Hi, next year's big project is a remote-control humanoid toy robot for children from six up, played with indoors on smooth, dry floors. We make components for other toy brands and have our own toolroom and lines. I'd rather pay for tooling once than pay another firm's margin on finished modules. Plan for 100,000 a year, at a factory cost of no more than US$25 with remote and charging lead.

It stands 400 mm tall, weighs about 1.3 kg without the remote, and has nine powered axes in all. The arms should lift at least 130° forward and 80° out to the side, with elbows that bend 80°. An arm should go from hanging to fully raised within 2 s, and hold its pose with 20 g in the hand. The chest should lean at least 8° to each side. It has to cross the floor at 80 mm/s or more with legs that visibly move, and stay standing when switched off. Children will force the arms, and that mustn't break anything. I also want a face that lights up, sound, voice recording and a reaction to a pat on the head. No screws should show from the front.

It runs on a built-in 3.7 V rechargeable supply: an hour's play at a mean of 2 W, and a recharge within four hours from any 5 V USB-A port. The remote is infrared, has at least 25 keys and takes two AA cells (up to 14.5 mm across and 50.5 mm long). Everything has to pass EN 71 and EN IEC 62115.

---

## What the arms and the chest ask

I allow 130 g for an arm, centred 80 mm from the shoulder. The finger tips are 182 mm out and the 20 g hangs at 171 mm.

- Shoulder, arm level: 0.13 × 9.81 × 0.08 + 0.02 × 9.81 × 0.171 = 0.14 N m.
- Waist, at 10° of lean with one loaded arm held out: 0.08 N m from a 0.64 kg upper body centred 70 mm above the axis, 0.10 from the arm and 0.05 from the load. That makes 0.23 N m.

Two arms of three joints and a waist use seven of the nine axes. Two are left for travel.

## Choices that shape the robot

| Question | Taken | Alternative | Why it loses |
|---|---|---|---|
| Travel | A motor and wheels in each foot, sprung legs | Driven hips and knees | Needs four axes; only two are left |
| Joint reduction | Worm and two spur stages | Spur gears only | At 80% efficiency a level arm turns its motor back with 0.14 × 0.8 / 269 = 0.4 mN m, so holding it costs current |
| Joint drives | Our own gearbox | Bought servo modules | Seven outside margins inside US$25 |
| Remote keys | One silicone mat with 29 carbon pills | 29 switches | 29 parts to solder, and key tops are still needed |

## One gear train for seven joints

The worm turns a 20-tooth wheel, and two 33:9 stages follow: 20 × (33/9)² = 269 to 1. A size 030 motor with 3 mN m at stall gives 0.32 N m at 40% efficiency. I rate it at half, 0.16, against the 0.14 needed. The waist gets the longer size 050: 5 mN m gives 0.54 at stall and 0.27 rated, against 0.23. Besides the motor, only its case and lid are its own.

At 4,500 rpm the arm joints turn at 100°/s.

Acetal meets nylon at every gear contact. At 0.37 N m, where the overload clutch clicks over, the last mesh carries 37 N on 6.8 mm of module 0.6 tooth, and the one before it 12 N on 3 mm of module 0.5. With a form factor of 0.3, they come to 30 and 27 MPa; moist nylon yields at about 40.

The worm's lead angle is 5.7°. Greased plastic at a friction of 0.1 holds up to about 6°, which is too close to count on. Before release the friction must be measured; a 6 mm worm instead of 5 would give 4.8°, at some cost in torque.

## When a child pulls the arm

A worm can't give way, so the output gear drives its hub through four sloping dogs under a spring. The spring gives 3.55 N/mm × 6.7 mm = 24 N. At a radius of 6.2 mm on 60° flanks, 24 × 6.2 × tan 65.7° = 0.33 N m, where it starts to slip. It clicks over at 0.37, with the spring 0.8 mm shorter, which is 2 N on the finger tips.

The shaft is a 3.5 mm steel hexagon with one corner flattened, so sensor, clutch and limb fit in one position only. Counted as a 3.1 mm round bar it sees 63 MPa.

A flanged hub, trapped between the torso halves, carries each arm, so its weight doesn't hang on the gearbox alone.

## Feet that pull, legs that follow

Each foot has a size 130 motor, a worm and a 40:9 stage, 89 to 1. At 6,000 rpm the 30 mm tyres run at 106 mm/s. With the weight over the hips, a rear axle carries 4.1 N. At a friction of 0.9 its tyres grip with 4.1 × 0.9 × 15 mm = 0.055 N m. The axle's clutch slips at 0.11, so wheels that are held don't load the gears further.

Hip, knee and ankle are free pivots. Links 15 mm behind them form two parallelograms, which keep the trunk upright as one foot moves ahead. Preloaded springs centre the legs:

- Knee: 10.4 N × 14.7 mm = 153 N mm, against 0.45 kg × 9.81 × 14 mm = 62.
- Hip: 6.1 N × 14.9 mm = 91 N mm, against 0.4 kg × 9.81 × 8 mm = 31.

The axles are 78 mm apart, 50 ahead of the hip axis and 28 behind it.

## What each family is made of

| Pieces | Material | Process and what it asks |
|---|---|---|
| Body shells, trim, gear cases, wheels | ABS | Injection moulding; shell halves that part on a plane, 1 to 1.5° of draft on most faces that show |
| Visor, faceplate, ear rings, buttons | Polycarbonate | Injection moulding in tinted resin |
| Worms, middle and axle gears, clutch hubs, shoulder hubs, knee blocks | Acetal | Injection moulding |
| Worm wheels, output gears, axle hubs | PA6 | Injection moulding |
| Leg links, hip bridge | PA6-GF30 | Injection moulding |
| Drive shafts, axles | Steel C10C | Cold heading; 11 a robot, so no turning |
| Springs | Spring steel | Coiling |
| Tyres; keypad | TPE; silicone | Injection; pressing over the carbon pills |
| Battery contacts | Nickelled DC01 | Stamping |
| Boards | FR4 | Routed and soldered |

Motors, angle sensors, speaker, microphone, cell, switches, plugs, pins and screws are bought.

## Power and wires

A 600 mAh cell holds 2.2 Wh. It charges at 200 mA through a micro-USB socket in the backpack. All nine motors stalled would ask for 6 × 0.8 + 1 + 2 × 1.4 = 8.6 A, so the supply plug is a 10 A type.

The leads of shoulder roll and elbow are laid sideways into the shoulder hub through a slit, so their plugs can already be on. The foot leads run through the waist, along a groove in the hip bridge and past the knee. Supply, face, speaker, feet and joints each have their own plug family.

## Building and opening it

Gearboxes come first, then arms, legs, head and backpack. The torso's back lies on the bench with its open side up and takes hips, arms, head and main board from the front. Every plug goes in there. The chest carries no lead and goes on last, with screws from behind. Service runs in reverse: four screws free the chest, which then pulls off the waist's shaft. To change the cell, the main board, both arms and the head have to come out too, since they cover the backpack's screws.

## Check against the brief

| Target | Verdict |
|---|---|
| 400 mm tall, nine axes | Met: 400 mm; six in the arms, one waist, two feet |
| About 1.3 kg | To be tested; 1.3 kg is an estimate |
| Arm 130° and 80°, elbow 80° | Met: 150°, 90°, 90° |
| Raised within 2 s | To be tested; 1.5 s for 150° at the assumed motor speed |
| Pose held with 20 g | To be tested; 0.14 of 0.16 N m, and the worm's hold isn't shown |
| Chest leans 8° | Met: 10° each way |
| 80 mm/s, moving legs | To be tested; 106 mm/s calculated |
| Stands switched off | To be tested, above all with the weight on one foot: the knee then takes 1.1 kg × 9.81 × 14 mm = 151 of 153 N mm, so its spring needs more preload |
| Forced arms survive | To be tested; clutches in all seven joints, but the shoulders' pitch stops bypass them, so hub tabs and torso ribs must be worked out |
| Face, sound, recording, pat | To be tested; ear lamps, speaker, microphone and touch foil are fitted, the face's 24 lamps must still be added |
| No screws from the front | Missed with an arm raised: screws in the shoulder's back or the arm's inner side can then turn to the front. With the arms down none show. Before release, pressed-in plugs in the shells' colours must close these 18 wells |
| One hour at 2 W and 3.7 V | To be tested; 2.2 Wh / 2 W = 1.1 h from a full, fresh cell; a tenth of wear uses up the margin, so a larger one is needed |
| Recharge in four hours | To be tested; 3 h plus the taper at the end. The larger cell needs a charging current raised in step, above 200 mA |
| Infrared, 25 keys, two AA cells | Keys and cells met: 29 keys; 2 × 14.5 = 29 mm in a 30 mm bay, 50.5 mm between contacts 55.3 mm apart. Infrared to be tested; the model lacks emitter and receiver, which must be added |
| EN 71, EN IEC 62115 | To be tested; most trim is glued and the battery lid is screwed, but thigh panels and ankle covers are only pressed in, as the plugs over the arms' screws will be |
| US$25 at 100,000 a year | Not costed; shared gears, our own gearbox and the one-piece keypad serve it. Parts, labour and tool capacity are still to be worked out |

Weak spots:

- With every motor stalled the sagging cell gives about 6.5 A. The main fuse holds 4 A and trips at 8, so the controller must cut the motors. A held arm also stalls its motor, at 0.32 N m, before the clutch slips at 0.33. Before release each of the seven joint motors needs its own resettable fuse, as the foot motors have, so that none overheats if the controller fails. Tests must show that it trips at a stall, even on a sagging cell, and that its resistance still lets a loaded arm rise within 2 s. The model still lacks these seven fuses and the 18 plugs over the arms' screws, and has only the opening for the charging socket.
- The feet have no feedback, so the robot will drift off a straight line.
- The sole clears the floor by less than 3 mm, which rules out carpet.
- Nothing is sealed against water.

design.py (build123d, millimetres) builds the pieces and their assembly, and ends with product, the parts list, where each made piece names the folder of its shop programs. Its other words: bodies: what moves as one, the first standing still; joins: how the copies of a body hold; joints: a tree, each at 0 in the pose drawn; stops: copies that meet at the end of a range; loops: pins that close a linkage; couples: gears, screws, belts and cables; rolls: how it runs on the floor; springs: their two ends; cables: drawn only; order: each copy with the way it comes from, and how far; show: about six seconds of the product at work; along: threaded on before the wire is fixed; beside: lies by the product; yearly: how many are made in a year; spec: the ratings, loads, sizes and flows of such a product; drives: what moves each axis; tools: tool points with their payload. Part 1 of 4:

FILE: design.py
"""Remote-control humanoid toy, 400 mm tall, with nine driven axes, its remote and its charging lead.

Every half shell is drawn with its parting face on z = 0 and is drawn from its mould along z.
Trunk, head and shoulder caps: x to the robot's left, y up, z forward. Limbs: x backward, y up, z outward.
"""

import math
from functools import cache

from build123d import *


def tan(degrees):
    return math.tan(math.radians(degrees))


def around(radius, degrees, about=(0, 0)):
    return about[0] + radius * math.cos(math.radians(degrees)), about[1] + radius * math.sin(math.radians(degrees))


def rect(x0, x1, y0, y1, radius=0.0):
    return [(x0, y0, radius), (x1, y0, radius), (x1, y1, radius), (x0, y1, radius)]


def both_sides(points):
    """An outline that is symmetric about x = 0, from its +x half."""
    return [*points, *((-p[0], *p[1:]) for p in points[::-1] if p[0])]


def flipped(points):
    return [(-p[0], *p[1:]) for p in points]


# ---------------------------------------------------------------- general sizes
FRONT, BACK = 1, -1
OUTER, INNER = 1, -1
WALL, THIN_WALL, RIB = 2.0, 1.8, 1.3
DRAFT = 1.5  # degrees, on faces that show
RIB_DRAFT = 0.6  # degrees, on ribs, bosses and bores
GAP = 0.1  # play round a trapped piece
RUN = 0.25  # play of a moulded journal, on the diameter
CRUSH, SNUG = 0.2, 0.04  # interference: across the corners of a hexagon peg, and on a pin, a knurled shaft or a plug
BOND = 0.06  # play of a glued peg, on the diameter
VISOR_HOLE, PLATE_HOLE = 3.3, 3.6  # for pegs that lie far apart: the play takes up the scatter of two mouldings
PEG, COVER_PEG, COVER_SEAT = 3, 5.6, 0.9
BOARD = 1.6
GATE_ROOM = 0.6  # the stub of a gate stands up to 0.5 proud
SHELL_SCREW, SMALL_SCREW, FACE_SCREW = (2.3, 8, 4.4), (2, 6, 3.8), (2, 10, 3.8)  # tapping screws: diameter, length, head
NOTCH = 5.2  # a well that is open to the side
BOSS, WELL, SPIGOT, SEAT = 5, 7.2, 1, 2.8  # a boss enters the well of the other half, whose floor carries the screw's head

# ---------------------------------------------------------------- axes
BELT_TOP, WAIST_Z = 223, 234  # the waist's axis runs fore and aft: the chest sways from side to side
SHOULDER_Z, SHOULDER_X, ROLL_X = 299, 58, 85
UPPER_ARM, FOREARM = 63, 65
HIP_Z, THIGH_X, SHIN_X, FOOT_X = 185, 43, 51, 55
KNEE, ANKLE = (-8, -61), (14, -74)  # from the hip, and from the knee: backward, upward
ANKLE_Y, ANKLE_Z = KNEE[0] + ANKLE[0], HIP_Z + KNEE[1] + ANKLE[1]
ARM_POSE = {"left": (2, 16, 48), "right": (4, 18, 47)}  # shoulder pitch, shoulder roll, elbow
PITCH_RANGE, ROLL_RANGE, ELBOW_RANGE, WAIST_SWING = (-20, 150), (0, 90), (0, 90), 10
HIP_SWING, KNEE_RANGE = 15, (0, 20)

# ---------------------------------------------------------------- outer forms
# A form is a quarter of a section, as the control points of a spline in a unit square.
ROUND = ((1, 0), (1, 0.28), (0.79, 0.79), (0.28, 1), (0, 1))
PLUMP = ((1, 0), (1, 0.4), (0.85, 0.85), (0.4, 1), (0, 1))
KEEL = ((1, 0), (1, 0.42), (0.84, 0.78), (0.28, 1), (0, 1))
FULL = ((1, 0), (1, 0.58), (0.92, 0.9), (0.45, 1), (0, 1))
SQUARE = ((1, 0), (1, 0.4), (1, 0.75), (0.96, 0.96), (0.75, 1), (0.4, 1), (0, 1))
FACET = ((1, 0), (1, 0.3), (0.98, 0.56), (0.97, 0.64), (0.93, 0.7), (0.77, 0.93), (0.72, 0.98), (0.64, 0.99), (0.3, 1), (0, 1))
BEVEL = ((1, 0), (1, 0.2), (0.97, 0.44), (0.95, 0.52), (0.89, 0.6), (0.56, 0.92), (0.49, 0.98), (0.4, 0.99), (0.2, 1), (0, 1))

# Rows: y, x from, x to, height on the +z side, height on the -z side. Ends: length, fall in x, fall in height.
HEAD = dict(forms=(FULL, FULL), ends=((9, 10, 8), (14, 14, 12)), rows=(
    (322, -33, 33, 38, 20), (336, -36, 36, 40, 32), (347, -37, 37, 41, 36), (362, -37, 37, 41, 36), (378, -36, 36, 40, 35), (392, -34, 34, 39, 34)))
CHEST = dict(forms=(KEEL, KEEL), ends=((3, 3, 3), (12, 20, 15)), rows=(
    (221, -39, 39, 35, 28), (236, -43, 43, 39, 29), (250, -48, 48, 42, 29), (265, -54, 54, 44, 29), (281, -62, 62, 44, 29), (298, -66, 66, 40, 29),
    (309, -65, 65, 35, 28), (320, -63, 63, 29, 26)))
BACKPACK = dict(forms=(FACET, FACET), ends=((6, 5, 7), (13, 11, 16)), rows=(
    (235, -34, 34, 0, 29), (255, -37, 37, 0, 32), (282, -39, 39, 0, 35), (305, -38, 38, 0, 34), (321, -37, 37, 0, 33)))
BELT = dict(forms=(KEEL, KEEL), ends=((3, 3, 3), (3, 3, 3)), rows=((207, -41, 41, 35, 29), (212, -42, 42, 35, 29), (BELT_TOP, -38, 38, 34, 27)))
CROTCH = dict(forms=(FACET, FACET), ends=((11, 3, 12), (4, 3, 6)), rows=((165, -18, 18, 29, 29), (183, -19, 19, 33, 33), (198, -19, 19, 35, 34), (216, -19, 19, 36, 31)))
THIGH = dict(forms=(FACET, FACET), ends=((3, 3, 3), (18, 15, 4)), rows=(
    (-58, -34, 6, 25, 17), (-44, -34, 16.5, 25, 19), (-22, -29, 22.5, 23, 22), (0, -20, 20, 19, 23), (18.5, -19, 19, 16, 23)))
SHIN = dict(forms=(FACET, BEVEL), ends=((11, 7, 3), (3, 3, 3)), rows=(
    (-85, -25, 42, 30, 24), (-66, -25, 45, 29, 24), (-48, -21, 43, 24, 23), (-32, -20, 36, 20, 22), (-16, -23, 26, 18, 22), (-3, -25, 20, 18, 22)))
FOOT = dict(forms=(KEEL, KEEL), ends=((32, 27, 27), (9, 11, 20)), rows=(
    (-77, -39, 39, 37, 0), (-50, -41, 41, 38, 0), (-32, -41, 41, 40, 0), (-6, -39, 39, 31, 0), (20, -37, 37, 30, 0), (46, -34, 34, 36, 0)))
SOLE = dict(forms=(SQUARE, SQUARE), ends=((32, 27, 5), (9, 11, 3)), rows=tuple((*row[:3], 0, 10.5) for row in FOOT["rows"]))
CAP = dict(forms=(PLUMP, ROUND), ends=((17, 15, 19), (17, 15, 19)), rows=((-24, -33, 21, 27, 27), (0, -33, 22, 28, 28), (23.5, -33, 19, 27, 27)))
ARM = dict(forms=(FACET, FACET), ends=((3, 3, 3), (3, 3, 3)), rows=((-61, -16, 16, 14.3, 14.3), (-42, -16.5, 16.5, 14.8, 14.8), (-22, -16.5, 16.5, 14.8, 14.8), (-3, -15.5, 15.5, 14.6, 14.6)))
BALL = dict(forms=(SQUARE, SQUARE), ends=((16, 3, 13), (16, 3, 13)), rows=((-19, -16, 16, 18.5, 16.5), (17.5, -16, 16, 18.5, 16.5)))
SLEEVE = dict(forms=(PLUMP, PLUMP), ends=((3, 3, 3), (8, 8, 4)), rows=(
    (-FOREARM, -22, 19, 17, 16), (-48, -27, 22, 21, 19), (-30, -30, 25, 25, 21), (-14, -30, 26, 26, 21), (-1, -29, 25, 25, 20)))
HAND = dict(forms=(FULL, FULL), ends=((5, 4, 4), (3, 3, 3)), rows=((-100, -21, 19, 15, 7), (-86, -22, 20, 16, 10), (-74, -21, 19, 15, 13), (-FOREARM - GATE_ROOM, -19, 17, 14, 13)))

# ---------------------------------------------------------------- head
HEAD_SCREWS = ((27, 382.5), (-27, 382.5), (27, 327.5), (-27, 327.5))
HEAD_NOTCH = (-75, -12)  # of the lower wells: direction and floor
VISOR_Z, VISOR_FLOOR, VISOR_THICK = 356, 24, 1.6
VISOR_CHAMFER = 0.9  # its rim clears the round corner of its recess
VISOR = both_sides([(0, VISOR_Z - 29.5, 200), (30, VISOR_Z - 27.5, 15), (32, VISOR_Z, 120), (30, VISOR_Z + 27, 15), (0, VISOR_Z + 29, 200)])
VISOR_GATE_POCKET = (rect(-32.4, -30.8, VISOR_Z - 2.5, VISOR_Z + 2.5), 29)  # cored from inside, for the stub of the visor's gate: that side goes in first
VISOR_PEGS = [(x, VISOR_Z + y) for x in (-14, 14) for y in (-25.2, 24.8)]
FACE_BOARD, FACE_BOARD_Z, MASK_Z = (54, 44), 14.6, 18
FACE_SCREWS = ((23.5, VISOR_Z - 8), (-23.5, VISOR_Z - 8))
EYE_LEDS = [(side * (13 + x), y) for x, y in ((-5.4, 5), (-5.4, 1), (-1.8, 7.5), (-1.8, -1.5), (1.8, 7.5), (1.8, -1.5), (5.4, 5), (5.4, 1)) for side in (1, -1)]
MOUTH_LEDS = [(side * x, y) for x in (1.8, 5.4) for y in (-12, -15) for side in (1, -1)]
RECEIVER_AT = (0, 15)
EAR = [(-15, 16.5, 6), (0, 17.5), (12, 16.7, 6), (17.5, 7, 8), (17.5, -4, 4), (11, -10, 3), (9, -16.9, 3), (0, -17.5), (-13.5, -16.6, 6)]
EAR_X, EAR_Z, EAR_HIGH, EAR_RING, LUG = 31.5, 357, 8, 3.5, 1.5
CROWN = both_sides([(20.5, -24, 8), (22, 0), (20.5, 24, 8)])
CROWN_Z, HEIGHT = 387, 400
EAR_LAMP, FOIL_AT = (8, 2), (0, -4, 9.8)
SPEAKER_D, SPEAKER_Z, SPEAKER_SEAT, SPEAKER_RIM, SPEAKER_DEEP = 36, 356, -28, 2.5, 6
SPEAKER_SCREWS, SPEAKER_SLOTS, SLOT_PITCH = ((22, SPEAKER_Z), (-22, SPEAKER_Z)), (14, 18, 21, 21, 18, 14), 4.5
BEZEL_SEAM, BROW, CHIN = 27, both_sides([(6, 388.6, 0.5), (9.5, 395, 0.5)]), both_sides([(8, 320), (7, 325, 0.5)])
NECK_D, NECK_FROM, NECK_TO = 23, 304.5, 333
# Each end of the post lies in a saddle, 13 mm inside the torso's wall and 9 inside the head's
SADDLE = 1.8
SADDLES, NECK_LUGS = (NECK_FROM + SADDLE / 2, NECK_TO - SADDLE / 2), (NECK_FROM + SADDLE + 0.5, NECK_TO - SADDLE - 0.5 - WALL)

# ---------------------------------------------------------------- trunk
TORSO_WALL, FLANK, BELLY = 2.8, 1.2, 0.6  # flanks and belly lie so far under the breast plate
TORSO_SCREWS = [(side * x, y) for x, y in ((46, 315), (46.5, 258.5)) for side in (1, -1)]
TORSO_NOTCH = (-20, -3.4)  # of the lower wells: direction and floor
HEM = {FRONT: both_sides([(70, 236), (28, 235, 30), (10, 226.5, 20)]), BACK: both_sides([(70, 236), (17, 235, 10), (7, 226.5, 8)])}
BAND_R, BAND_DEEP, BAND_TOP = 37.5, {FRONT: 31, BACK: 24}, 244  # the blue band is a barrel about the waist's axis
BAND_SCREWS, BAND_REACH, BAND_WAY = ((27, 239), (-27, 239)), {FRONT: 24, BACK: 18}, 15.8
BAND_RAIL = [(18, BELT_TOP + 1), (18, 220), (21.5, 220), (21.5, 217.8), (14, 217.8), (14, BELT_TOP + 1)]  # slides into a groove of the pelvis
TRUNNION = 8.5  # how far the torso's pegs reach into the band
WAIST_STOP, WAIST_STOP_TIP = (20, 248.2), {FRONT: 23, BACK: 17}  # ribs of the torso that meet the band's rim 1.5 degrees past the travel
FLANK_LINE = [(70, 246), (35, 273, 20), (26, 274.2), (16, 252, 20), (17, 215), (70, 215)]
BELLY_LINE, ARCH_D = both_sides([(29, 215), (29, 273.6), (12, 276)]), 33  # the plate's edge arches over the middle button
GILL, SHOULDER_GROOVE, BADGE = ((43, 276), (60, 262.5), 3.4), ((40.5, 314), (40.5, 325), 4.5), ((0, 243), 9)
COLLAR = both_sides([(27, 325), (26, 311, 14), (12, 303.5, 22)])
COLLAR_PEGS, COLLAR_FOOT = ((12, 309), (-12, 309)), 3.2
BUTTONS = {"reset": dict(at=(0, 274), d=25, seat=37, top=48), "record": dict(at=(30, 289), d=15, seat=30, top=40.5)}
MICROPHONE_AT, MICROPHONE_D, MICROPHONE_SPACER = (16, 289), 4.6, (4, 20)  # it stands on the main board, and reaches into a sleeve right behind the chest's pinhole
MICROPHONE_SLEEVE = (34, 39.3)  # mouth and floor
# The main board stands on four posts of the torso's back and its sockets face the open front, so the chest goes on last and carries no lead
MAIN_BOARD, MAIN_BOARD_AT, MAIN_BOARD_Z = (84, 43), (0, 279), 14
MAIN_SCREWS = [(side * x, y) for x, y in ((17.5, 273), (8, 287)) for side in (1, -1)]
SWITCH_H, SWITCH_KEY, SWITCH_KEY_D, SWITCH_TRAVEL = 3.5, 1.5, 3.5, 0.3
BUTTON_PLAY = 0.4  # between a button's flange and its seat, so that no sum of tolerances holds the switch down
PACK_Y = 30
PLINTH = both_sides([(33, 235.6, 4), (38, 282, 60), (35.8, 319.7, 10)])
PACK_SCREWS = ((28, 272), (-28, 272), (0, 313))
POWER_AT, POWER_KEY, SOCKET_AT, LAMP_AT, PANEL_Z = (0, 267), (10, 8), (4, 256), (-7, 256), -29
REAR_BOARD, REAR_BOARD_AT, REAR_BOARD_Z = (36, 22), (0, 261.5), -19
REAR_SCREWS = ((14, 266), (-14, 266))
CELL, CELL_AT, CELL_PAD, FOAM = (42, 25.5, 8), (0, 293), 1.4, 2  # size 802540 with its protection board, on foam that is squeezed to the pad's room
CELL_ROOM = (44, 27)
PITCH_BOX_X, WAIST_BOX_Y, WAIST_SHAFT_Y, WAIST_CRADLE = 31, -14, -4.9, (199, 213)
SUPPLY_WINDOW = rect(-15, 1, 253, 265, 2)  # it passes the supply's plug
HUB_D, HUB_FLANGE, HUB_REACH, HUB_NECK, HUB_LUG, HUB_SOCKET, HUB_HOLE = 21, 12.6, 14, 6.2, 3, 7.4, 6.1
HUB_SLIT, HUB_KEY = 45, -90  # degrees: the slit through which the arm's leads are laid in with their plugs on, and the shaft's flat
# A tab on the hub's flange meets ribs of the torso 5 degrees past each end of the travel, so that a forced arm can't twist its leads off
HUB_TAB, STOP_RIB = (8, 14.4, 4.5), 4  # width, reach, thickness
PITCH_STOPS = {FRONT: (-1.6, 12.9), BACK: (9.7, 8.7)}  # the rib's face from the axis, and its tip from the parting face
HUB_X = SHOULDER_X - WALL - 0.3
PELVIS_SCREWS = ((33, 215), (-33, 215), (0, 173))

# ---------------------------------------------------------------- arms
CAP_FLAT, CAP_SLOT, CAP_ROOF = SHOULDER_X + 0.5 - ROLL_X, 16.9, 19.3
CAP_SCREWS, CAP_RING = ((-19.5, -18.2), (-19.5, 18)), (14, 11.5)
PIVOT, CAP_KEY = 8, 180  # pegs of shoulder roll and elbow, and the angle of the flat in the left cap's
ARM_SCREWS = ((-12.4, -41), (-12.4, -25))
LEAD_D, LEAD_X, LEAD_GRIP = 1.8, 10.8, (-4.5, -6, -10.6)  # the arm's leads enter by a slot and are pinched in a comb: its place, tip and floor
BARREL_R, BARREL_H, BARREL_SLOT, SHROUD_R = 17.5, 14.5, 10.6, 15.1
FOREARM_SCREWS = ((-22.5, -29), (-19, -58), (19.8, -35))
ELBOW_BOSS, PIVOT_COVER, ELBOW_FACE = 23, 12, 27
WRIST = (-10, 8, 7)  # x from, x to, half height
HAND_X, FINGER_BOSS = -1, -90
HAND_SCREWS = ((HAND_X, FINGER_BOSS), (9, -76))  # both are clear of the thumb
FINGER_PITCH, FINGER_ROOT, FINGER_TAB = 9.3, -100.3, (6, 8.5)
THUMB_AT, THUMB_SEAT, THUMB_TENON = (-11, -74.5), -13.4, (7, 3.5)  # a square tenon, screwed into the palm from inside

# ---------------------------------------------------------------- legs
LINK_OFFSET, LINK_THICK, LINK_WIDE, LINK_EYE, HIP_STUB, STUB_END = 15, 4, 6.5, 8.5, 10, 4.8
LINK_PIN, LINK_PIN_LENGTH, LINK_PLAY, PIVOT_PLAY = 4, 14, 0.1, 0.2  # steel dowels in close eyes: the trunk can pitch 1.5 degrees over the feet
LINK_STUB = (8, 13)  # wide, high
SHIN_LINK_X, THIGH_LINK_X = FOOT_X, FOOT_X - LINK_THICK - 0.2
BLOCK_X, LINK_SHOULDER, HIP_PIN_X = (THIGH_LINK_X + SHIN_LINK_X) / 2, THIGH_LINK_X - LINK_THICK / 2 - 0.2, THIGH_LINK_X + LINK_THICK / 2 + 0.4 - LINK_PIN_LENGTH
SPRING_ROOM = dict(outer=7, fitted=18)
HIP_SPRING, KNEE_SPRING = dict(wire=0.6, coils=4, free=23, **SPRING_ROOM), dict(wire=0.8, coils=6.5, free=22, **SPRING_ROOM)
THIGH_SPRING_AT, SHIN_SPRING_AT = 24, 42  # down the link
HIP_SHOULDER, HIP_END, HIP_WASHER = 53.5, 57.5, (6.8, 2.2, 0.5)
THIGH_SCREWS = ((-26, -43), (-12, 8))
PANEL = [(-11, 7, 5), (7, 7, 6), (12, -22, 4), (5, -30, 3), (2, -39, 3), (-23, -39, 5)]
PANEL_PEGS, PANEL_SEAT, PANEL_LEAN, PANEL_FOOT = ((-3, -13), (-11, -32)), 19.5, 8, 17.2
TONGUE_R, TONGUE = 20, {OUTER: 19, INNER: 10}
KNEE_BOSS, KNEE_FACE, KNEE_STOP = 25, {OUTER: 23, INNER: 28}, (14, 255, 6)  # stop peg: radius, angle, diameter
ANKLE_BOSS, ANKLE_COVER, ANKLE_FACE = 35, 22, {OUTER: 37, INNER: 30}
COVER_GROOVE = {OUTER: 1.75, INNER: 1}  # round the ankle cover; it takes a blade to lever the cover off its screw
SHIN_SCREWS = ((0, 0), ANKLE, (35, -50))
CALF_DIMPLES, CUFF = {OUTER: (((17, -44), 6), ((17.5, -52), 4)), INNER: (((35.5, -58), 4),)}, rect(-32, 2, -68.2, -65.4)
SOLE_Z = 15
RUNNER, RUNNER_X = [(-75.1, 7), (-75, 4.6), (-70, 2, 6), (-65, 3.2), (-64.9, 7)], 6  # two ramps under the toe: backward, and above the floor
HEEL_DIMPLES = ((34.2, 24), (32.6, 33))
FOOT_SCREWS = ((34, -36), (-34, -36), (31, 16), (-31, 16))
TOE_LINE = [(-95, -5), (-16, -5), (-23, 13.5, 8), (-45, 15, 9), (-55, 28, 20), (-58, 50), (-95, 50)]
TOE_PEGS, TOE_PAD = ((13, -65), (-13, -65)), 21
TOE_RIB_FLOOR = rect(-2, 2, -70, -56.5, 1)  # a tongue of the sole's floor carries the toe's rib between the front wheels
HEEL_LINE, HEEL_TAB = [(31, 0), (35, 4, 2), (55, 4), (55, 0)], both_sides([(19, 0), (13, 14, 2)])  # the sole's rim rises round the heel and up its back
HEEL_GATE, HEEL_RELIEF = (-21, FOOT["rows"][-1][0]), 5  # the rim is relieved where the upper has its gate

# ---------------------------------------------------------------- gearing
FINE, COARSE = 0.5, 0.6  # modules
PINION_TEETH, WHEEL_TEETH, WORM_WHEEL_TEETH, AXLE_TEETH = 9, 33, 20, 40
SHIFT, BACKLASH = 0.35, 0.06
STAGE = WHEEL_TEETH / PINION_TEETH
JOINT_RATIO, FOOT_RATIO = WORM_WHEEL_TEETH * STAGE**2, WORM_WHEEL_TEETH * AXLE_TEETH / PINION_TEETH  # 269 and 89
WORM_PITCH_D, WORM_LENGTH, WORM_LEAD, WORM_FLOOR = 5, 7, math.pi * FINE, 1  # the worm is pressed on until the floor of its bore meets the shaft
WORM_REACH = (WORM_PITCH_D + FINE * WORM_WHEEL_TEETH) / 2
UPPER_LAYER, OUTPUT_LAYER = (3.1, 6.1), (-4.7, 2.8)  # the second layer of gears clears the worm
GEAR_DISH = (2, 6)  # radii of the dish in the middle gear's face, in which its gate lies clear of the lid
PIN_D, PIN_LENGTH, PIN_TOP = 1.5, 14, 7.1
HEX, SHAFT_LENGTH, LONG_SHAFT = 3.5, 35, 60.8  # the shoulders' two long shafts meet in the middle, and keep each other in their hubs
HEX_KEY, HEX_PRESS, HEX_CHAMFER = 1.55, 0.06, 0.7  # one corner is a flat, so that sensor, clutch and limb go together in one position only
MOTOR_SHAFT = 2

# Joint gearbox: its output is the z axis, and its body runs toward -y. Gears, clutch and journals are greased: friction 0.1.
BOX_R, BOX_H, BOX_WALL = 12.3, 7.7, 1.3
BOX_EDGE = {-1: 1.5 * BOX_WALL, 1: BOX_WALL / 2}  # radii of case and lid, whose screw wells lie near its edge
MIDDLE_AT = around(COARSE * (PINION_TEETH + WHEEL_TEETH) / 2, -99)
WORM_WHEEL_AT = around(FINE * (PINION_TEETH + WHEEL_TEETH) / 2, -47, MIDDLE_AT)
SMALL_MOTOR = dict(d=15.5, flats=12, length=18.6, boss=4, boss_h=1, shaft=8.8)  # size 030
LONG_MOTOR = {**SMALL_MOTOR, "length": 26.9}  # size 050, at the waist
MOTOR_X, MOTOR_FACE = WORM_WHEEL_AT[0] - WORM_REACH, WORM_WHEEL_AT[1] - SMALL_MOTOR["shaft"] + WORM_LENGTH / 2 - WORM_FLOOR
BOX_END, WAIST_BOX_END = (MOTOR_FACE - motor["length"] - 1.5 for motor in (SMALL_MOTOR, LONG_MOTOR))
BOX_SCREWS, BOX_SEAT = ((9, -42.5), (9, -29)), 1.5
SENSOR_H, SENSOR_PEGS = 2.1, ((-3.5, -6), (3.5, -6))
# A spring holds the gear on the sloping flanks of four dogs under the hub's flange. 24 N at a radius of 6.2: it starts to slip at 0.33 N m and clicks over at 0.37.
JOURNAL, DOGS, DOG_FLANK = 6, 4, 60
CLUTCH = dict(seat=JOURNAL, radius=7.4, face=1.4, dogs=(5.2, 7.2), rise=0.8)
CLUTCH_SPRING, SPRING_SEAT = dict(wire=0.9, outer=10.6, coils=2, fitted=5.5, free=12.2), -0.3
RETAINER = (12, 5.88, 0.5)  # a push-on washer keeps the spring's force within the clutch

# Foot drive: x back from the ankle, y up from the floor.
TYRE_D, TYRE_WIDTH, RIM_D, WHEEL_Z = 30, 8, 24, 10
AXLE_D, AXLE_LENGTH, AXLE_CHAMFER, AXLE_COLLAR = 3, 36, 0.3, (4.4, -7.6, -6.4)  # the collar stops the clutch hub: diameter, from, to
REAR_AXLE, FRONT_AXLE = (22, TYRE_D / 2), (-56, TYRE_D / 2)
FOOT_WHEEL_AT = around(FINE * (PINION_TEETH + AXLE_TEETH) / 2, 132, REAR_AXLE)
BIG_MOTOR = dict(d=20.4, flats=15.4, length=25.1, boss=6.15, boss_h=1.6, shaft=9.5, tail=(10, 2.3))  # size 130, with the boss of its rear bearing
FOOT_MOTOR_Y, FOOT_MOTOR_FACE = FOOT_WHEEL_AT[1] - WORM_REACH, FOOT_WHEEL_AT[0] - BIG_MOTOR["shaft"] + WORM_LENGTH / 2 - WORM_FLOOR
# 9.2 N at a radius of 5.4: the axle slips at 0.11 N m, which is twice the tyres' grip and less than the motor's stall.
AXLE_CLUTCH, AXLE_LAYER = dict(seat=6.2, radius=6.6, face=6.3, dogs=(4.4, 6.4), rise=0.45), (3.5, 6.5)
AXLE_SPRING, AXLE_SEAT, AXLE_GRIP = dict(wire=0.7, outer=8, coils=4, fitted=7.5, free=13.5), 1, 2  # the hub grips the knurl from there on
CHASSIS_H, CHASSIS_WALL, CHASSIS_TOP = 9.4, 1.5, 28.5
CHASSIS = [(-63, 5, 4), (12, 5, 3), (16, 2.8, 3), (28, 2.8, 3), (33, 7, 3), (37.5, 7, 2.7), (37.5, SOLE_Z, 2.7), (34.3, SOLE_Z, 0.3), (34.3, 25, 6), (22, 35, 4), (22, 57, 5),
           (-8, 57, 7), (-8, CHASSIS_TOP, 3), (-63, CHASSIS_TOP, 8)]
CHASSIS_SCREWS = ((-44, 17), (4, 37))


# ---------------------------------------------------------------- sockets on the main board
# Each kind of load has its own family of plug, so that none fits another's socket. Sizes: length, width, height, and the height over the plug.
SOCKETS = {
    "Five-way": dict(size=(10.5, 3.7, 4.7, 7.5), at={"left shoulder pitch": (19.5, 18), "right shoulder pitch": (-19.5, 18), "left shoulder roll": (34.5, -1), "right shoulder roll": (-34.5, -1),
                                                     "left elbow": (34.5, -9), "right elbow": (-34.5, -9), "waist": (11.5, -17)}),  # JST ZH
    "Two-way": dict(size=(7.9, 5, 6.6, 8.6), at={"left wheels": (23, -15), "right wheels": (-1, -15)}),  # JST PH
    "Supply": dict(size=(11.8, 6.8, 9.4, 16.5), at={"supply": (-14, -16)}),  # JST VH
    "Face": dict(size=(10.8, 4.3, 4.1, 7.3), at={"face": (-4, 17.5)}),  # JST GH
    "Speaker": dict(size=(4, 2.9, 4.3, 6.3), at={"speaker": (7.5, 17.5)}),  # JST SH
}
SUPPLY_PINS = dict(pitch=3.96, off=0.55, hole=1.7)  # the JST VH socket's three pins go through the board
FACE_PADS, EAR_PADS, FOIL_PAD, SUPPLY_PADS, CELL_PADS = (0, -19), (23.5, 9), (12, 18), (8.3, 5.5), (14.5, -6.5)


# ---------------------------------------------------------------- remote: x to the right, y up from the floor, z toward the user
def key(x, y, wide, high, lean=0.0, taper=0.0):
    return [(x + a * (wide / 2 - taper * (b < 0)) + b * lean, y + b * high / 2, 1.6) for a, b in ((-1, -1), (1, -1), (1, 1), (-1, 1))]


REMOTE_AT, REMOTE_TURN, HANK_AT = (-20, -142), 35, (66, -127)
REMOTE = both_sides([(24, 0, 150), (69.5, 6.5, 8), (70.5, 42, 400), (68, 81, 13), (37, 84, 8), (30, 81, 8)])
REMOTE_H, REMOTE_EDGE, PLATE = {FRONT: 9, BACK: 19}, {FRONT: 3.5, BACK: 6}, 1.2
FACEPLATE = both_sides([(33.5, 18, 1), (36.5, 15, 1), (63, 15, 6), (63, 45, 300), (60.5, 73.5, 8), (36, 75.8, 3), (31, 73.2, 3)])
PLATE_PEGS = [(side * x, y) for x, y in ((57, 33), (55.5, 69)) for side in (1, -1)]
PLATE_CENTRE = (0, 30)  # the one peg that fits closely: it sets the plate, and has the gate on its tip
CHIN_BAR, CHIN_GROOVE = both_sides([(36, 5.5, 1), (36, 14.5, 1), (33.2, 17.3, 1)]), ((38, 11), (58, 11), 1)
PAD_AT = (42, 56)
UP_KEY, SIDE_KEY = both_sides([(5.5, 6.3, 1), (10.5, 9.8, 1), (7, 13.5, 1)]), [(7.7, -3.8, 1), (11, -7.6, 1), (14.8, -4, 1), (14.8, 4, 1), (11, 7.6, 1), (7.7, 3.8, 1)]
RIGHT_KEYS = [*([(PAD_AT[0] + way * x, PAD_AT[1] + way * y, r) for x, y, r in petal] for petal in (UP_KEY, SIDE_KEY) for way in (1, -1)), key(*PAD_AT, 10.5, 7.2),
              key(43.5, 36.5, 15.5, 6.3, -0.4), key(45.5, 27, 12.5, 6.3, -0.5), key(17.5, 58.7, 11, 6.5), key(17.5, 49, 11, 6.5, taper=0.8),
              key(13.7, 37.7, 9.5, 7, 1.7), key(27, 37.7, 9.5, 7, 1.7), key(9.3, 27, 9.5, 7, 1.7), key(22, 27, 9.5, 7, 1.7)]
KEYS = [*RIGHT_KEYS, *map(flipped, RIGHT_KEYS), key(0, 60, 17, 9, taper=-1.2), key(0, 48.6, 18, 8.5, taper=0.8), key(0, 37.7, 13.5, 7, taper=2.5)]
REMOTE_LAMP, KEY_TOP, MAT = (0, 69.5), 11, 1
SKIRT, PILL, KEY_TRAVEL, AIR_GROOVES = dict(out=0.9, high=1, thick=0.35), (4, 0.5), 0.7, (27, 37, 47.5, 58, 66)  # the skirt slopes at 48 degrees and snaps through
REMOTE_SCREWS = [(side * x, y) for x, y in ((33.5, 24.5), (21, 69)) for side in (1, -1)]
REMOTE_BOARD, REMOTE_BOARD_AT, REMOTE_BOARD_Z = (122, 58), (0, 46.5), 2.8
MAT_RIBS = [((0, 20), (116, RIB)), ((0, 73.5), (100, RIB)), *(((x, 46.5), (RIB, 40)) for x in (-59, 59))]  # they hold the keypad's mat down
AA_D, AA_LENGTH, AA_Z, AA_ROWS = 14.3, 50.3, -9.4, (39, 54)  # two cells IEC LR6
CONTACT, CONTACT_SIZE, TAG = 0.4, 11, 1.8
CELL_SPRING = dict(wire=0.45, outer=5.5, coils=4, fitted=5, free=9)
CONTACT_X = (AA_LENGTH + CELL_SPRING["fitted"]) / 2
BAY, BAY_FLOOR, LID = (2 * (CONTACT_X + CONTACT + 0.05), 30), -2, (78, 33)
LID_RELIEF = 6  # a notch at each end of the lid's recess takes a fingernail, and the stub of the lid's gate
LID_SCREWS = ((35, REMOTE_BOARD_AT[1]), (-35, REMOTE_BOARD_AT[1]))
# The lid's screws are captive: the thread is driven through a tight hole of the lid once, and the neck behind it then turns freely there.
LID_SCREW, LID_NECK, LID_HOLE, LID_PAD = (2, 10, 3.8), (1.4, 6), 1.7, (6, 1.3)
TAGS = ((CONTACT_X + CONTACT / 2, AA_ROWS[0] + (CONTACT_SIZE - TAG) / 2), (CONTACT_X + CONTACT / 2, AA_ROWS[1] - (CONTACT_SIZE - TAG) / 2), (-CONTACT_X - CONTACT / 2, REMOTE_BOARD_AT[1]))
SLIDE_AT, SLIDE_BODY, SLIDE_TRAVEL, SLIDE_PADS = (49.5, REMOTE_BOARD_AT[1]), (5.7, 11.5, 5), 3, (55, 24)
USB_A, USB_MICRO = dict(grip=(21, 15.5, 8), nose=(12, 12, 4.5)), dict(grip=(16, 10.5, 6.5), nose=(6, 6.85, 1.8))  # plugs to USB 2.0

# ================================================================ modelling helpers
def row_at(rows, y):
    """The sizes at y, on curves that pass through the rows and never overshoot them."""
    rates = [[(v - u) / (b[0] - a[0]) for u, v in zip(a, b)] for a, b in zip(rows, rows[1:])]
    slopes = [rates[0], *([2 * p * q / (p + q) if p * q > 0 else 0 for p, q in zip(a, b)] for a, b in zip(rates, rates[1:])), rates[-1]]
    k = min(max(sum(r[0] <= y for r in rows) - 1, 0), len(rates) - 1)
    h = rows[k + 1][0] - rows[k][0]
    t = (y - rows[k][0]) / h
    return [(1 + 2 * t) * (1 - t) ** 2 * a + t * (1 - t) ** 2 * h * p + t * t * (3 - 2 * t) * b + t * t * (t - 1) * h * q
            for a, b, p, q in zip(rows[k], rows[k + 1], slopes[k], slopes[k + 1])]


def arch(forms, place):
    """Half a section from its two forms; place gives the point for u across (-1 to 1) and v up (0 to 1)."""
    poles = [place(u, v) for u, v in [*((-u, v) for u, v in forms[0]), *forms[1][-2::-1]]]
    spans = len(poles) - 3
    return Edge.make_bspline(poles, [0, 0, 0, *range(spans + 1), spans, spans, spans], 3)


def lofted(shape, side, inset=0.0):
    """Half of an outer form, standing on z = 0, or the same form moved in by inset all round."""
    rows, forms, (low, high) = shape["rows"], shape["forms"], shape["ends"]
    first, last, tall = rows[0][0], rows[-1][0], 3 if side > 0 else 4

    def section(y, fall_x=0.0, fall_h=0.0):
        here, below, above = row_at(rows, y), row_at(rows, y - 3), row_at(rows, y + 3)
        moved = [inset * math.hypot(1, (b - a) / 6) for a, b in zip(below, above)]
        x0, x1, h = here[1] + moved[1] + fall_x, here[2] - moved[2] - fall_x, here[tall] - moved[tall] - fall_h
        lean = tan(DRAFT) * h
        return arch(forms, lambda u, v: ((x0 + x1) / 2 + u * ((x1 - x0) / 2 - lean * v), y - lean * v * (2 * y - first - last) / (last - first), side * h * v))

    def rounding(y, way, end):
        length, fall_x, fall_h = (max(size - inset, 0.8) for size in end)
        turns = [math.radians(84) * k / 6 for k in range(7)]
        return [section(y + way * length * (math.sin(t) / math.sin(turns[-1]) - 1), *(f * (1 - math.cos(t)) / (1 - math.cos(turns[-1])) for f in (fall_x, fall_h))) for t in turns], y - way * length

    (start, y0), (finish, y1) = rounding(first + inset, -1, low), rounding(last - inset, 1, high)
    steps = max(round((y1 - y0) / 8), 2)
    middle = [section(y0 + (y1 - y0) * k / steps) for k in range(steps + 1)]
    faces = [Shell.make_loft([Wire([edge]) for edge in run]).face() for run in (start, middle, finish)]
    rim = [edge for face in faces for edge in face.edges() if abs((edge @ 0.5).Z) < 1e-4]
    for edge in (start[-1], finish[-1]):
        rim.append(Edge.make_line(edge @ 0, edge @ 1))
        faces.append(Face(Wire([edge, rim[-1]])))
    return Solid(Shell([*faces, Face(Wire(rim))])).fix()


def outline(points, grow=0.0, z=0.0):
    """A closed outline through corners (x, y) or (x, y, radius), moved out by grow."""
    corners = [Vector(p[0], p[1], z) for p in points]
    hand = math.copysign(1, sum(a.cross(b).Z for a, b in zip(corners, corners[1:] + corners[:1])))
    runs = []
    for k, corner in enumerate(corners):
        into, out = (corner - corners[k - 1]).normalized(), (corners[(k + 1) % len(corners)] - corner).normalized()
        turn = math.atan2(into.cross(out).Z, into.dot(out))
        normal = Vector(into.Y + out.Y, -into.X - out.X).normalized() * hand
        corner = corner + normal * (grow / math.cos(turn / 2))
        if len(points[k]) < 3 or not points[k][2]:
            runs.append((corner, None, corner))
            continue
        bulge = math.copysign(1, turn * hand)
        radius = max(points[k][2] + grow * bulge, 0.3)
        leg = radius * math.tan(abs(turn) / 2)
        runs.append((corner - into * leg, corner - normal * (bulge * radius * (1 / math.cos(turn / 2) - 1)), corner + out * leg))
    edges = []
    for (start, middle, end), following in zip(runs, runs[1:] + runs[:1]):
        if middle is not None:
            edges.append(Edge.make_three_point_arc(start, middle, end))
        edges.append(Edge.make_line(end, following[0]))
    return Wire(edges)


def prism(points, z0, z1, draft=RIB_DRAFT, grow=0.0):
    """The outline at z0, drawn to z1 and narrowing by the draft."""
    if not draft:
        return Solid.extrude(Face(outline(points, grow, z0)), (0, 0, z1 - z0))
    return Solid.make_loft([outline(points, grow, z0), outline(points, grow - abs(z1 - z0) * tan(draft), z1)], ruled=True)


def tub(points, z0, z1, draft, grow, edge):
    """A prism whose edge at z1 is rounded with that radius."""
    way, turns = math.copysign(edge, z1 - z0), [math.radians(draft + (84 - draft) * k / 4) for k in range(5)]
    shoulder = z1 - way * (math.sin(turns[-1]) - math.sin(turns[0]))
    rounding = [outline(points, grow - abs(shoulder - z0) * tan(draft) + edge * (math.cos(t) - math.cos(turns[0])), z1 - way * (math.sin(turns[-1]) - math.sin(t))) for t in turns]
    return prism(points, z0, shoulder, draft, grow).fuse(Solid.make_loft(rounding))


def post(at, diameter, z0, z1, draft=RIB_DRAFT):
    """A round post of that diameter at z0, narrowing by the draft toward z1."""
    plane, length = Plane((*at, z0), x_dir=(0.6, 0.8, 0), z_dir=(0, 0, z1 - z0)), abs(z1 - z0)
    return Solid.make_cone(diameter / 2, diameter / 2 - length * tan(draft), length, plane) if draft else Solid.make_cylinder(diameter / 2, length, plane)


def crush_peg(at, hole, z0, z1):
    """A hexagon peg for a round hole, with a lead-in at z1: its corners are crushed, so it grips whatever the tolerances and comes out again."""
    corners, lead_in = [around((hole + CRUSH) / 2, 60 * k, at) for k in range(6)], z1 - math.copysign(0.5, z1 - z0)
    return Solid.make_loft([outline(corners, 0, z0), outline(corners, 0, lead_in), outline(corners, -0.25, z1)], ruled=True)


def bore(at, diameter, z0, z1):
    """A hole of that diameter at z0, opening by the draft toward z1."""
    return post(at, diameter, z0, z1, -RIB_DRAFT)


def turned(profile, at=(0, 0), side=1):
    """A body of revolution about z from corners (radius, z) or (radius, z, fillet)."""
    face = Plane.XZ * Face(outline([(p[0], p[1] * side, *p[2:]) for p in profile]))
    return Solid.revolve(face, 360, Axis.Z).rotate(Axis.Z, 53).translate((*at, 0))


def rod(diameter, start, end):
    way = Vector(end) - Vector(start)
    return Solid.make_cylinder(diameter / 2, way.length, Plane(start, z_dir=way))


def join(*shapes):
    add(list(shapes))


def cut(*shapes):
    add(list(shapes), mode=Mode.SUBTRACT)


def keep(shape):
    add(shape, mode=Mode.INTERSECT)


def hollow(room, *standing):
    """Cores the room out, and leaves bosses and ribs standing in it."""
    cut(room.cut(*standing) if standing else room)


def rib(start, end, side, tip=0.0, thick=RIB):
    """A rib between two points, from its tip up into the wall."""
    way = (Vector(end) - Vector(start)).normalized() * (thick / 2)
    corners = [(p[0] - k * way.Y, p[1] + k * way.X) for p, k in ((start, 1), (start, -1), (end, -1), (end, 1))]
    return prism(corners, side * tip, side * 50, -RIB_DRAFT)


def pocket(points, side, depth, play=GAP):
    """A pocket from the parting face that has its play at the bottom and opens toward its mouth."""
    return prism(points, side * (depth + play), -side, -RIB_DRAFT, play)


def bosses(screws, side):
    return [post(at, BOSS if side > 0 else WELL, 0, side * 50, -RIB_DRAFT) for at in screws]


def pilot(at, screw, z0, way, depth=None):
    """The cored hole in which a tapping screw cuts its thread."""
    return post(at, 0.8 * screw[0], z0 - way * 0.2, z0 + way * (depth or screw[1] - 0.8))


def height_in(room, at, side):
    return max([side * point.Z for point, _ in room.find_intersection_points(Axis((*at, 0), (0, 0, side)))], default=0)


def screw_seats(screws, side, room):
    """Spigots with pilot holes in the +z half; counterbores and wells in the -z half."""
    if side > 0:
        join(*(post(at, BOSS - 0.2, 1, -SPIGOT, 0) for at in screws))
        cut(*(pilot(at, SHELL_SCREW, -SPIGOT, 1, SPIGOT + min(max(round(height_in(room, at, side)), 6), 16)) for at in screws))
    else:
        mouth, clear, well = BOSS / 2, SHELL_SCREW[0] / 2 + 0.12, SHELL_SCREW[2] / 2 + 0.2
        cut(*(turned([(0, 1), (mouth, 1), (mouth, -SPIGOT), (clear, -SPIGOT), (clear, -SEAT), (well, -SEAT), (well + 50 * tan(RIB_DRAFT), -50), (0, -50)], at) for at in screws))


def well_notches(screws, angle, floor):
    """Where a screw's well leaves a steep wall of the -z half, that wall is cut down to this floor, so that it has no feather edge."""
    notch = lambda x, y: capsule((x, y), around(6, angle if x > 0 else 180 - angle, (x, y)), NOTCH)
    return [prism(notch(*at), floor, -40, -RIB_DRAFT) for at in screws]


def sunk(shape, side, points, depth, draft=RIB_DRAFT):
    """What lies inside the outline and less than depth under the form."""
    return prism(points, -side, side * 55, -draft) - lofted(shape, side, depth)


def dimple(shape, side, at, diameter, depth):
    return bore(at, diameter, side * 10, side * 55) - lofted(shape, side, depth)


def raised(shape, side, points, height, start=8):
    """A pad inside the outline that stands so high over the form."""
    return prism(points, side * start, side * 55) & lofted(shape, side, -height)


def capsule(start, end, width):
    way = (Vector(end) - Vector(start)).normalized() * (width / 2)
    return [(p[0] + e * way.X - k * way.Y, p[1] + e * way.Y + k * way.X, width / 2 - 0.05) for p, e, k in ((start, -1, 1), (start, -1, -1), (end, 1, -1), (end, 1, 1))]


def arc_slot(radius, start, end, width, z0, z1, about=(0, 0)):
    """A slot with round ends along an arc, between two angles."""
    at = lambda r, angle: (*around(r, angle, about), z0)
    tip = lambda angle, way: (*around(width / 2, angle + way * 90, around(radius, angle, about)), z0)
    inner, outer, middle = radius - width / 2, radius + width / 2, (start + end) / 2
    arcs = ((at(outer, start), at(outer, middle), at(outer, end)), (at(outer, end), tip(end, 1), at(inner, end)),
            (at(inner, end), at(inner, middle), at(inner, start)), (at(inner, start), tip(start, -1), at(outer, start)))
    return Solid.extrude(Face(Wire([Edge.make_three_point_arc(*points) for points in arcs])), (0, 0, z1 - z0))


def drum(at, diameter, side, height, edge, inset=0.0):
    """A round boss on the parting face, with draft and a rounded edge."""
    radius, top = diameter / 2 - inset, height - inset
    return turned([(0, 0), (radius + top * tan(1), 0), (radius, top, max(edge - inset, 0.4)), (0, top)], at, side)


def slab(points, side, height, edge, inset=0.0):
    """A pad on the parting face, with draft and a chamfered edge."""
    top, edge = height - inset, max(edge - inset / 2, 0.3)
    return Solid.make_loft([outline(points, grow - inset, side * z) for grow, z in ((top * tan(1), 0), (0, top - edge), (-edge, top))], ruled=True)


def mirrored(piece, about=Plane.XY):
    return mirror(piece, about)


def hexagon(grow=0.0):
    """The drive shafts' section, with its flat toward +x, made larger by grow across the flats."""
    radius, flat = (HEX + grow) / math.sqrt(3), HEX_KEY + grow / 2
    return [(flat, (radius - flat) * tan(60)), *(around(radius, 60 * k) for k in range(1, 6)), (flat, (flat - radius) * tan(60))]


def hex_bore(mouth, end, grow=-HEX_PRESS, band=None, grip=None):
    """The seat for a drive shaft: it grips without draft, behind a lead-in, or only over its last mm of grip. A through bore grips in a band at its middle, and opens toward both mouths."""
    way, middle = math.copysign(1, end - mouth), (mouth + end) / 2
    stations = [(0.4, mouth), (0, mouth + way * 0.4), (0, end)]
    if grip:
        stations[1:2] = [((abs(end - mouth) - grip - 0.4) * tan(RIB_DRAFT), mouth + way * 0.4), (0, end - way * grip)]
    if band:
        draft = (abs(end - mouth) - band - 0.8) / 2 * tan(RIB_DRAFT)
        half = [(0.4, mouth), (draft, mouth + way * 0.4), (0, middle - way * band / 2)]
        stations = [*half, *((flare, 2 * middle - z) for flare, z in half[::-1])]
    return Solid.make_loft([outline(hexagon(grow), flare, z) for flare, z in stations], ruled=True)


def toothed(module, teeth, shift=0.0):
    """The outline of an involute gear of 20 degrees, with rounded roots and one tooth on +x."""
    pitch, pressure = module * teeth / 2, math.radians(20)
    base, tip, root = pitch * math.cos(pressure), pitch + module * (0.95 + shift), pitch - module * (1.25 - shift)

    def half_angle(radius):
        roll = math.acos(base / max(radius, base))
        thick = module * (math.pi / 2 + 2 * shift * math.tan(pressure)) - BACKLASH
        return math.degrees(thick / (2 * pitch) + math.tan(pressure) - pressure - math.tan(roll) + roll)

    foot, edges = root + module / 4, []
    low = max(base, foot + 0.05)
    for k in range(teeth):
        at = lambda radius, way, tooth=k: around(radius, 360 * tooth / teeth + way * half_angle(radius))
        edges += [Edge.make_line(at(foot, -1), at(low, -1)), Edge.make_three_point_arc(at(low, -1), at((low + tip) / 2, -1), at(tip, -1)), Edge.make_line(at(tip, -1), at(tip, 1)),
                  Edge.make_three_point_arc(at(tip, 1), at((low + tip) / 2, 1), at(low, 1)), Edge.make_line(at(low, 1), at(foot, 1)),
                  Edge.make_three_point_arc(at(foot, 1), around(root, 360 * (k + 0.5) / teeth), at(foot, -1, k + 1))]
    return Face(Wire(edges))


def teeth_between(z0, z1, module, teeth, shift=0.0):
    extrude(toothed(module, teeth, shift).translate((0, 0, z0)), z1 - z0, dir=(0, 0, 1))


# ================================================================ bought parts
@cache
def make_screw(size):
    diameter, length, head = size
    with BuildPart() as part:
        join(turned([(0, -length), (0.1 * diameter, -length), (diameter / 2, 0.8 * diameter - length), (diameter / 2, 0), (head / 2, 0), (head / 2, 0.25 * head), (0.33 * head, 0.43 * head), (0, 0.43 * head)]))
        with Locations((0, 0, 0.43 * head)):
            for turn in (0, 90):
                Box(0.55 * head, 0.5, 0.5 * head, rotation=(0, 0, turn), mode=Mode.SUBTRACT)
    return part.part


def make_captive_screw():
    with BuildPart() as part:
        join(make_screw(LID_SCREW))
        cut(turned([(LID_NECK[0] / 2, 0), (2, 0), (2, -LID_NECK[1]), (LID_NECK[0] / 2, -LID_NECK[1])]))
    return part.part


def make_ring(outer, inner, height):
    """Washers, and coil springs at their fitted length."""
    with BuildPart() as part:
        with BuildSketch():
            Circle(outer / 2)
            Circle(inner / 2, mode=Mode.SUBTRACT)
        extrude(amount=height)
    return part.part


def make_coil(spring):
    return make_ring(spring["outer"], spring["outer"] - 2 * spring["wire"], spring["fitted"])


def make_dowel(diameter, length):
    with BuildPart() as part:
        Cylinder(diameter / 2, length, align=(Align.CENTER, Align.CENTER, Align.MIN))
        chamfer(part.edges().filter_by(GeomType.CIRCLE), diameter / 10)
    return part.part

def make_motor_can(motor):
    """Shaft along +z from the front face; the two solder tags stand on the flat toward -y."""
    with BuildPart() as part:
        with BuildSketch():
            Circle(motor["d"] / 2)
            Rectangle(motor["d"] + 1, motor["flats"], mode=Mode.INTERSECT)
        extrude(amount=-motor["length"])
        Cylinder(motor["boss"] / 2, 2 * motor["boss_h"])
        if "tail" in motor:
            join(post((0, 0), motor["tail"][0], -motor["length"], -motor["length"] - motor["tail"][1], 0))
        with Locations(*((x, -motor["flats"] / 2, 2.5 - motor["length"]) for x in (-2, 2))):
            Box(0.3, 4.4, 1.6)
        cut(post((0, 0), motor["d"] - 6.4, -1.9, 3.9 - motor["length"], 0), post((0, 0), MOTOR_SHAFT + 0.06, 3, 1 - motor["length"], 0))
    return part.part


def make_motor_rotor(motor):
    with BuildPart() as part:
        join(post((0, 0), MOTOR_SHAFT, motor["shaft"], 1.1 - motor["length"], 0), post((0, 0), motor["d"] - 7, -2, 4 - motor["length"], 0))
    return part.part


def make_sensor_body():
    with BuildPart() as part:
        with BuildSketch():
            with Locations((0, -1)):
                RectangleRounded(11, 13, 1.5)
            Circle(3.05, mode=Mode.SUBTRACT)
        extrude(amount=SENSOR_H)
        cut(post((0, 0), 8.1, 0.65, 1.45, 0))
        join(*(post(at, 1.4 - BOND, 0, -1.2, 0) for at in SENSOR_PEGS))
        with Locations(*((x, -8.5, 1.2) for x in (-2.5, 0, 2.5))):
            Box(0.8, 2.4, 0.3)
    return part.part


def make_sensor_rotor():
    with BuildPart() as part:
        join(post((0, 0), 6, 0, SENSOR_H, 0), post((0, 0), 8, 0.7, 1.4, 0))
        cut(hex_bore(SENSOR_H, 0, 0, band=1))
    return part.part


# ================================================================ joint gearbox
def box_outline(end=BOX_END):
    return both_sides([(BOX_R, end, 2), (BOX_R, BOX_R, BOX_R - 0.1)])


def motor_cradle(motor, across, y0, y1):
    """The seat for a motor that lies along y in the parting face."""
    flat = motor["flats"] / 2 + 0.05
    return rod(motor["d"] + GAP, (across, y0, 0), (across, y1, 0)) & prism(rect(across - 20, across + 20, y0 - 1, y1 + 1), -flat, flat, 0)


def case_screws(screws, side, height):
    """Wells in a gearbox's lid, pilot holes in its case."""
    if side > 0:
        clear, well = SMALL_SCREW[0] / 2 + 0.1, SMALL_SCREW[2] / 2 + 0.2
        cut(*(turned([(0, -1), (clear, -1), (clear, BOX_SEAT), (well, BOX_SEAT), (well + 0.1, height + 1), (0, height + 1)], at) for at in screws))
    else:
        cut(*(pilot(at, SMALL_SCREW, 0, -1, 5.6) for at in screws))


def pin_holes(places, side):
    return [post(at, PIN_D + 0.04, 0, PIN_TOP + 0.05 if side > 0 else PIN_TOP - PIN_LENGTH, 0) for at in places]


def gearbox_half(side, motor=SMALL_MOTOR, end=BOX_END):
    """The case (side -1) or the lid (side 1): a tray with the motor's cradle, the pins' seats and the output's journal."""
    floor, front, box = side * (BOX_H - BOX_WALL), MOTOR_FACE + GAP + RIB / 2, box_outline(end)
    seats = (UPPER_LAYER[1] + 0.15,) * 2 if side > 0 else (0.15 - OUTPUT_LAYER[0], 1.9)
    with BuildPart() as part:
        join(tub(box, 0, side * BOX_H, 1, 0, BOX_EDGE[side]))
        hollow(tub(box, 0, floor, 1, -BOX_WALL, BOX_WALL / 2),
               rib((-BOX_R, front), (1.5, front), side, thick=RIB - 0.15), rib((-BOX_R, -36), (BOX_R, -36), side),
               *(post(at, 6.2 if side > 0 else 4.8, 0, 2 * floor, -RIB_DRAFT) for at in BOX_SCREWS),
               *(post(at, 3.8, side * seat, 2 * floor, -RIB_DRAFT) for at, seat in zip((MIDDLE_AT, WORM_WHEEL_AT), seats)),
               *[post((0, 0), JOURNAL + 3, seats[0], BOX_H, -RIB_DRAFT)] * (side > 0))
        cut(motor_cradle(motor, MOTOR_X, MOTOR_FACE - motor["length"] - 0.05, MOTOR_FACE - 1))
        cut(rod(motor["boss"] + 0.05, (MOTOR_X, MOTOR_FACE - 1, 0), (MOTOR_X, MOTOR_FACE + 2, 0)), post((0, 0), JOURNAL + 0.2, 0, side * (BOX_H + 1), 0))
        cut(*pin_holes((MIDDLE_AT, WORM_WHEEL_AT), side))
        case_screws(BOX_SCREWS, side, BOX_H)
        if side > 0:
            cut(*(post(at, 1.4, BOX_H, floor - 1, 0) for at in SENSOR_PEGS), prism(rect(MOTOR_X - 3.5, MOTOR_X + 3.5, end + 2.5, end + 5.5, 1), floor - 1, BOX_H + 1, 0))
    return part.part


def make_gearbox_case():
    return gearbox_half(-1)


def make_gearbox_lid():
    return gearbox_half(1)


def make_waist_case():
    return gearbox_half(-1, LONG_MOTOR, WAIST_BOX_END)


def make_waist_lid():
    return gearbox_half(1, LONG_MOTOR, WAIST_BOX_END)


def worm_bore(beyond):
    radius, mouth, floor = (MOTOR_SHAFT - SNUG) / 2, -WORM_LENGTH / 2, WORM_LENGTH / 2 - WORM_FLOOR
    return turned([(0, mouth - beyond), (radius + 0.3, mouth - beyond), (radius + 0.3, mouth), (radius, mouth + 0.4), (radius, floor), (0, floor)])


def make_worm():
    """Single start, right hand, along z about its middle; a gap lies on +x at z = 0."""
    pitch, gap = WORM_PITCH_D / 2, WORM_LEAD / 4 + BACKLASH / 2
    root, outside = pitch - 1.2 * FINE, pitch + FINE + 0.15
    width = lambda radius: gap + (radius - pitch) * tan(20)
    groove = Plane.XZ * Face(outline([(root, -width(root)), (outside, -width(outside)), (outside, width(outside)), (root, width(root))]))
    one_turn = Solid.sweep(groove, Wire([Edge.make_helix(WORM_LEAD, WORM_LEAD, pitch)]), is_frenet=True)
    with BuildPart() as part:
        Cylinder(pitch + 0.9 * FINE, WORM_LENGTH, rotation=(0, 0, 40))
        for turn in range(-3, 3):
            cut(one_turn.translate((0, 0, turn * WORM_LEAD)))
        cut(worm_bore(1))
    return part.part


def make_worm_wheel():
    with BuildPart() as part:
        teeth_between(-1.75, 1.75, FINE, WORM_WHEEL_TEETH)
        teeth_between(1.75, UPPER_LAYER[1], FINE, PINION_TEETH, SHIFT)
        Cylinder(PIN_D / 2 + 0.05, 20, mode=Mode.SUBTRACT)
    return part.part


def make_middle_gear():
    with BuildPart() as part:
        teeth_between(*UPPER_LAYER, FINE, WHEEL_TEETH, -SHIFT)
        teeth_between(OUTPUT_LAYER[0] - GAP, UPPER_LAYER[0], COARSE, PINION_TEETH, SHIFT)
        Cylinder(PIN_D / 2 + 0.05, 20, mode=Mode.SUBTRACT)
        (inner, outer), top = GEAR_DISH, UPPER_LAYER[1]
        cut(turned([(inner, top + 1), (inner + 0.3, top - GATE_ROOM), (outer - 0.3, top - GATE_ROOM), (outer, top + 1)]))
    return part.part


def clutch_dogs(clutch, play=0.0):
    """Ridges along radii under a hub's flange. Their notches have play at the tip and the ends, and none on the flanks."""
    (start, end), tip, top = clutch["dogs"], clutch["face"] - clutch["rise"], clutch["face"] + 0.3
    half = [(0.5 + (z - tip) / tan(DOG_FLANK), z) for z in (tip - play, top)]
    ridge = Solid.extrude(Plane.YZ.offset(start - play) * Face(outline(both_sides(half))), (end - start + 2 * play, 0, 0))
    return [ridge.rotate(Axis.Z, 360 * k / DOGS) for k in range(DOGS)]


def clutch_seat(clutch):
    """What a gear gives up to its clutch hub: the flange's recess, the dogs' notches and the bore."""
    cut(post((0, 0), 2 * clutch["radius"] + 1, 8, clutch["face"] - GAP, 0), post((0, 0), clutch["seat"] + 0.15, -8, 8, 0))
    cut(*clutch_dogs(clutch, GAP))


def make_output_gear():
    """It rides on the clutch hub, and backs off against the spring when the limb is forced."""
    with BuildPart() as part:
        teeth_between(*OUTPUT_LAYER, COARSE, WHEEL_TEETH, -SHIFT)
        cut(turned([(4.2, OUTPUT_LAYER[0]), (6.8, OUTPUT_LAYER[0]), (6.7, SPRING_SEAT), (4.25, SPRING_SEAT)]))
        clutch_seat(CLUTCH)
    return part.part


def make_clutch_hub():
    end, shoulder, face, flange = BOX_H - 0.1, UPPER_LAYER[1] + 0.05, CLUTCH["face"], CLUTCH["radius"]
    with BuildPart() as part:
        join(turned([(0, -end), (JOURNAL / 2 - 0.35, -end), (JOURNAL / 2 - 0.06, 0.3 - end), (JOURNAL / 2 + 0.03, face), (flange, face), (flange, OUTPUT_LAYER[1]), (3.7, OUTPUT_LAYER[1]), (3.7, shoulder),
                     (JOURNAL / 2, shoulder), (JOURNAL / 2, end - 0.3), (JOURNAL / 2 - 0.3, end), (0, end)]))
        join(*clutch_dogs(CLUTCH))
        cut(hex_bore(end, -end, band=5))
    return part.part


def shaft_profile(length):
    """The round body in which a drive shaft's hexagon lies, with its chamfered ends."""
    radius = HEX / math.sqrt(3) + 0.01
    half = [(radius, length / 2 - HEX_CHAMFER), (radius - HEX_CHAMFER, length / 2), (0, length / 2)]
    return [*((r, -z) for r, z in half[::-1]), *half]


def make_drive_shaft(length=SHAFT_LENGTH):
    with BuildPart() as part:
        with BuildSketch():
            Polygon(*hexagon(), align=None)
        extrude(amount=length / 2, both=True)
        keep(turned(shaft_profile(length)))
    return part.part


def make_long_shaft():
    """One at each shoulder, and one through the waist."""
    return make_drive_shaft(LONG_SHAFT)


def meshing(angle, teeth, centre, pinion_centre):
    """The angle of a pinion whose teeth lie in the gaps of a wheel that stands at that angle."""
    toward = math.degrees(math.atan2(pinion_centre[1] - centre[1], pinion_centre[0] - centre[0]))
    return toward + 180 - 180 / PINION_TEETH - (angle - toward) * teeth / PINION_TEETH


def gear_train(angle):
    """Where a joint gearbox's parts lie when its output stands at that angle."""
    middle = meshing(angle, WHEEL_TEETH, (0, 0), MIDDLE_AT)
    wheel = meshing(middle, WHEEL_TEETH, MIDDLE_AT, WORM_WHEEL_AT)
    motor = Pos(MOTOR_X, MOTOR_FACE) * Rot(-90, 0, 0)
    return dict(output=Rot(0, 0, angle), middle=Pos(*MIDDLE_AT) * Rot(0, 0, middle), wheel=Pos(*WORM_WHEEL_AT) * Rot(0, 0, wheel), motor=motor,
                worm=motor * Pos(0, 0, WORM_WHEEL_AT[1] - MOTOR_FACE) * Rot(0, 0, (wheel - 180) * WORM_WHEEL_TEETH))


# ================================================================ foot drive
def pivot_bore(at, side, waist):
    """The bore for a pivot post of the shin. It follows the post's draft, which starts at waist."""
    return post(at, WELL + PIVOT_PLAY + 2 * (5 - side * waist) * tan(RIB_DRAFT), side * 5, side * 30, -RIB_DRAFT)


def pin_seat(at, mouth, end, play=-SNUG):
    """The hole for a link's steel pin, with a lead-in."""
    radius, way = (LINK_PIN + play) / 2, math.copysign(1, end - mouth)
    return turned([(0, mouth - way), (radius + 0.3, mouth - way), (radius + 0.3, mouth), (radius, mouth + way * 0.3), (radius, end), (0, end)], at)
